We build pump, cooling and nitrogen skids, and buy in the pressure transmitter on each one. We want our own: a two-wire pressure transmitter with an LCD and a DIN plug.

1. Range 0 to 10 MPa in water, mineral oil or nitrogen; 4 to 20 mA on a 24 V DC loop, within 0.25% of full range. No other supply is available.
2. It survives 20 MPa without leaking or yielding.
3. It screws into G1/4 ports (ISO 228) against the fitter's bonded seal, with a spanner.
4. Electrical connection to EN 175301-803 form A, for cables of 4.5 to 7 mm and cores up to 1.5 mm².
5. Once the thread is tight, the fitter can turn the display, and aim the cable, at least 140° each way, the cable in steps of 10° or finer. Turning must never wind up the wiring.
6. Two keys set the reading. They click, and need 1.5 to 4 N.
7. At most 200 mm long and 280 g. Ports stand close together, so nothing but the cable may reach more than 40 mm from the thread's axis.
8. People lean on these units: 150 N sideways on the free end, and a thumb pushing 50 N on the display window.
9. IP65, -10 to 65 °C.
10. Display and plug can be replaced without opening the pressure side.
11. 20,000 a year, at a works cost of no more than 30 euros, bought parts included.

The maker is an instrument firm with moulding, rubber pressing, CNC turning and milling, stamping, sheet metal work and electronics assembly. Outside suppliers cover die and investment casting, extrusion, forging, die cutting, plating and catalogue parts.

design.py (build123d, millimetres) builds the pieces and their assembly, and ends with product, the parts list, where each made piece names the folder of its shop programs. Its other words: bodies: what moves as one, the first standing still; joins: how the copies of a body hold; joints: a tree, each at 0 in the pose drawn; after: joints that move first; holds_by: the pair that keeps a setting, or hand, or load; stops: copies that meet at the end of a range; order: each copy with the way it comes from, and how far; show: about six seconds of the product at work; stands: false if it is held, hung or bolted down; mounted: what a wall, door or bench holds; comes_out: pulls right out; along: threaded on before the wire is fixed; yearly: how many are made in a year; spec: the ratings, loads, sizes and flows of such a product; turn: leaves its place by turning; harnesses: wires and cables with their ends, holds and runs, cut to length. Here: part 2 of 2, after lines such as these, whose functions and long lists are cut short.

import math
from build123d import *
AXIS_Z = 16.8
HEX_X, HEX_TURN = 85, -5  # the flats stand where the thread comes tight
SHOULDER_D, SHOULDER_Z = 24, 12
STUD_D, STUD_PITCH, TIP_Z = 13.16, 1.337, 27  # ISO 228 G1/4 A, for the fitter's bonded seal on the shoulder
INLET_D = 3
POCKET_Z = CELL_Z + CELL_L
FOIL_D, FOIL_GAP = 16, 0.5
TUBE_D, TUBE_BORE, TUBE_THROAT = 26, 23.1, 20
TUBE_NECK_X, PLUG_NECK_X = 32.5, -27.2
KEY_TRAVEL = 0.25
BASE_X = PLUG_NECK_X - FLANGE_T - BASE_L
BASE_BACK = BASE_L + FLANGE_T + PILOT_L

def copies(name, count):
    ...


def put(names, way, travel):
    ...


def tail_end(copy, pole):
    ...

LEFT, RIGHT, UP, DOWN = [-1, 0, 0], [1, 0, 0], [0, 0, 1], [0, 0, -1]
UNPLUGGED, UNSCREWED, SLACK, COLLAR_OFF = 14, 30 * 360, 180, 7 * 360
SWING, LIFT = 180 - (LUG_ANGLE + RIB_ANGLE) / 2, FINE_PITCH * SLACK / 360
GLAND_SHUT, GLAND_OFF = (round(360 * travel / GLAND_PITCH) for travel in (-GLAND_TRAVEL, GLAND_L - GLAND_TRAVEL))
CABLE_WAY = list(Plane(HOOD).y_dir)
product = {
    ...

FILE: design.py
    "harnesses": [{
        "name": "Loop",
        "after": "Case-1",
        "ends": {"sensor": {"board": "Transmitter board-1", "ref": "J2", "after": "Transmitter board-1"},
                 "display": {"board": "Display board-1", "ref": "J1"},
                 "plus": tail_end("Blade-1", 0), "minus": tail_end("Blade-2", 1), "earth": tail_end("Earth blade-1", 3)},
        # beads of silicone in the tube's throat and on the plug base keep the turning off the solder
        "holds": {"throat": {"by": "glue", "on": "Tube-1", "at": [TUBE_NECK_X, TUBE_THROAT / 2 - 1.2, AXIS_Z], "along": RIGHT},
                  "boss": {"by": "glue", "on": "Plug base-1", "at": [BASE_X + BASE_BACK + 1.2, 0, AXIS_Z], "along": CABLE_WAY, "after": "@base"},
                  "fork": {"at": [4, 0, AXIS_Z - 3], "along": RIGHT}},
        "runs": [["sensor", 33, "throat", 34, "fork"], ["fork", 52, [-3, -4, 6], [-12, 6, 14], [-18, 6, AXIS_Z], "boss"],
                 ["boss", 24, [-19, -5, 19], [-13, -3, 24], "plus"], ["boss", 24, [-19, -5, 14], [-13, -4, 10], "minus"],
                 ["boss", 20, [-18, -4, AXIS_Z], [-13, -6, AXIS_Z], "earth"], ["fork", 65, [-8, 6, 8], [0, 14, 7], [11, 8, 12], "display"]],
        # both blades lead to the surge clamp on the display board first
        "wires": [["LOOP+", "plus.1", "display.3", "AWG28 silicone red", 0.03],
                  ["LOOP+", "display.4", "sensor.1", "AWG28 silicone red", 0.03],
                  ["LINK", "sensor.2", "display.1", "AWG28 silicone blue", 0.03],
                  ["LOOP-", "display.2", "minus.1", "AWG28 silicone black", 0.03],
                  ["EARTH", "earth.1", "sensor.3", "AWG28 silicone green-yellow"]],
    }],
    "order": [
        {"put": ["Port-1"]},
        {"group": "cell", "steps": [{"put": ["Sensing cell-1"]}, put("Cell O-ring-1", RIGHT, 8)]},
        put("@cell", LEFT, 25),
        put("Lock ring-1", LEFT, 15),
        put("Body O-ring-1", LEFT, 15),
        put("Transmitter board-1", LEFT, 10),
        put("Insulating sleeve-1", LEFT, 20),
        {"group": "tube", "steps": [{"put": ["Tube-1"]}, put("Collar-1", RIGHT, 65)]},
        put("@tube", LEFT, 55),
        put("Body O-ring-2", LEFT, 15),
        put("Case-1", LEFT, 15),  # the inner collar waits on the tube and is then screwed onto the neck
        {"group": "base", "steps": [{"put": [*copies("Blade", 3), "Earth blade-1"]}, put("Plug base-1", RIGHT, 20),
                                    put("Base nut-1", LEFT, 20), put("Body O-ring-3", RIGHT, 15)]},
        put("@base", LEFT, 15),
        put("Collar-2", LEFT, 25),
        {"group": "board", "steps": [{"put": ["Display board-1"]}, put("Backlight-1", UP, 8),
                                     put(["LCD-1", "LCD pins-1", "LCD digits-1"], UP, 10),
                                     put(["Switch-1", "Switch button-1"], UP, 10), put(["Switch-2", "Switch button-2"], UP, 10)]},
        {"group": "cover", "steps": [{"put": ["Cover-1"]}, put("Keypad-1", UP, 5), put("Window-1", UP, 5), put("Overlay-1", UP, 5),
                                     put("@board", DOWN, 12), put(copies("Board screw", 2), DOWN, 10), put("Cover gasket-1", DOWN, 8)]},
        put("@cover", UP, 15),
        put(copies("Cover screw", 4), UP, 15),
        put("Plug gasket-1", LEFT, 15),
        *[{"group": f"pole {k}", "steps": [{"put": [f"Contact-{k}"]}, put(f"Terminal-{k}", LEFT, 8)]} for k in range(1, 5)],
        {"group": "core", "steps": [{"put": ["Socket core-1"]}, *[put(f"@pole {k}", LEFT, 25) for k in range(1, 5)],
                                    put(copies("Terminal screw", 4), LEFT, 16)]},
        {"group": "plug", "steps": [{"put": ["Hood-1"]}, put("@core", RIGHT, 30), put("Gland seal-1", CABLE_WAY, 15),
                                    put("Gland washer-1", CABLE_WAY, 12), put("Gland nut-1", CABLE_WAY, 12)]},
        put("@plug", LEFT, 15),
        put("Sealing washer-1", LEFT, 8),
        put("Central screw-1", LEFT, 40),
    ],
    "show": [
        {"move": {"slacken inner": SLACK}, "seconds": 0.3},
        {"move": {"swivel.slide": LIFT}, "seconds": 0.2},
        *[{"move": {"swivel.turn": angle}, "seconds": 0.6} for angle in (60, 0)],
        {"move": {"swivel.slide": 0}, "seconds": 0.2},
        {"move": {"slacken inner": 0}, "seconds": 0.3},
        {"move": {"unscrew": UNSCREWED}, "seconds": 0.7},
        *[{"move": {"unplug": way}, "seconds": 0.6} for way in (UNPLUGGED, 0)],
        {"move": {"unscrew": 0}, "seconds": 0.7},
        {"move": {"grip": GLAND_SHUT}, "seconds": 0.4},
        {"light": True, "seconds": 0.8},
        *[{"move": {name: depth}, "seconds": 0.2} for name in ("up", "down") for depth in (KEY_TRAVEL, 0)],
    ],
    "stands": False,
    "mounted": ["Port-1"],
    "spec": {
        "size": [175, None, 38], "grams": 235, "volts": 24, "watts": 0.48, "ip": 65, "bar": 100, "range_c": [-10, 65],
        "mates": [["Port-1", "G1/4", [HEX_X + SHOULDER_Z, 0, AXIS_Z], RIGHT],
                  ["Plug base-1", "EN 175301-803 form A", [BASE_X, 0, AXIS_Z], LEFT]],
        "wetted": ["Port-1", "Sensing cell-1", "Cell O-ring-1"], "meets": ["water", "mineral oil", "N2"],
        # a dead end with no flow: "out" is where the bore opens before the cell's foil
        "flows": [{"of": "water", "bar": 100, "in": [HEX_X + TIP_Z - 1, 0, AXIS_Z], "out": [HEX_X + POCKET_Z + FOIL_GAP + 0.5, 0, AXIS_Z],
                   "bore": INLET_D}],
        # twice the range, a hand on the plug, and a finger's brief push on the window
        "loads": [{"in": "Port-1", "bar": 200}, {"on": "Lock ring-1", "newtons": 5700, "way": LEFT},
                  {"on": "Hood-1", "newtons": 150, "way": DOWN}, {"on": "Window-1", "newtons": 50, "way": DOWN}],
    },
}
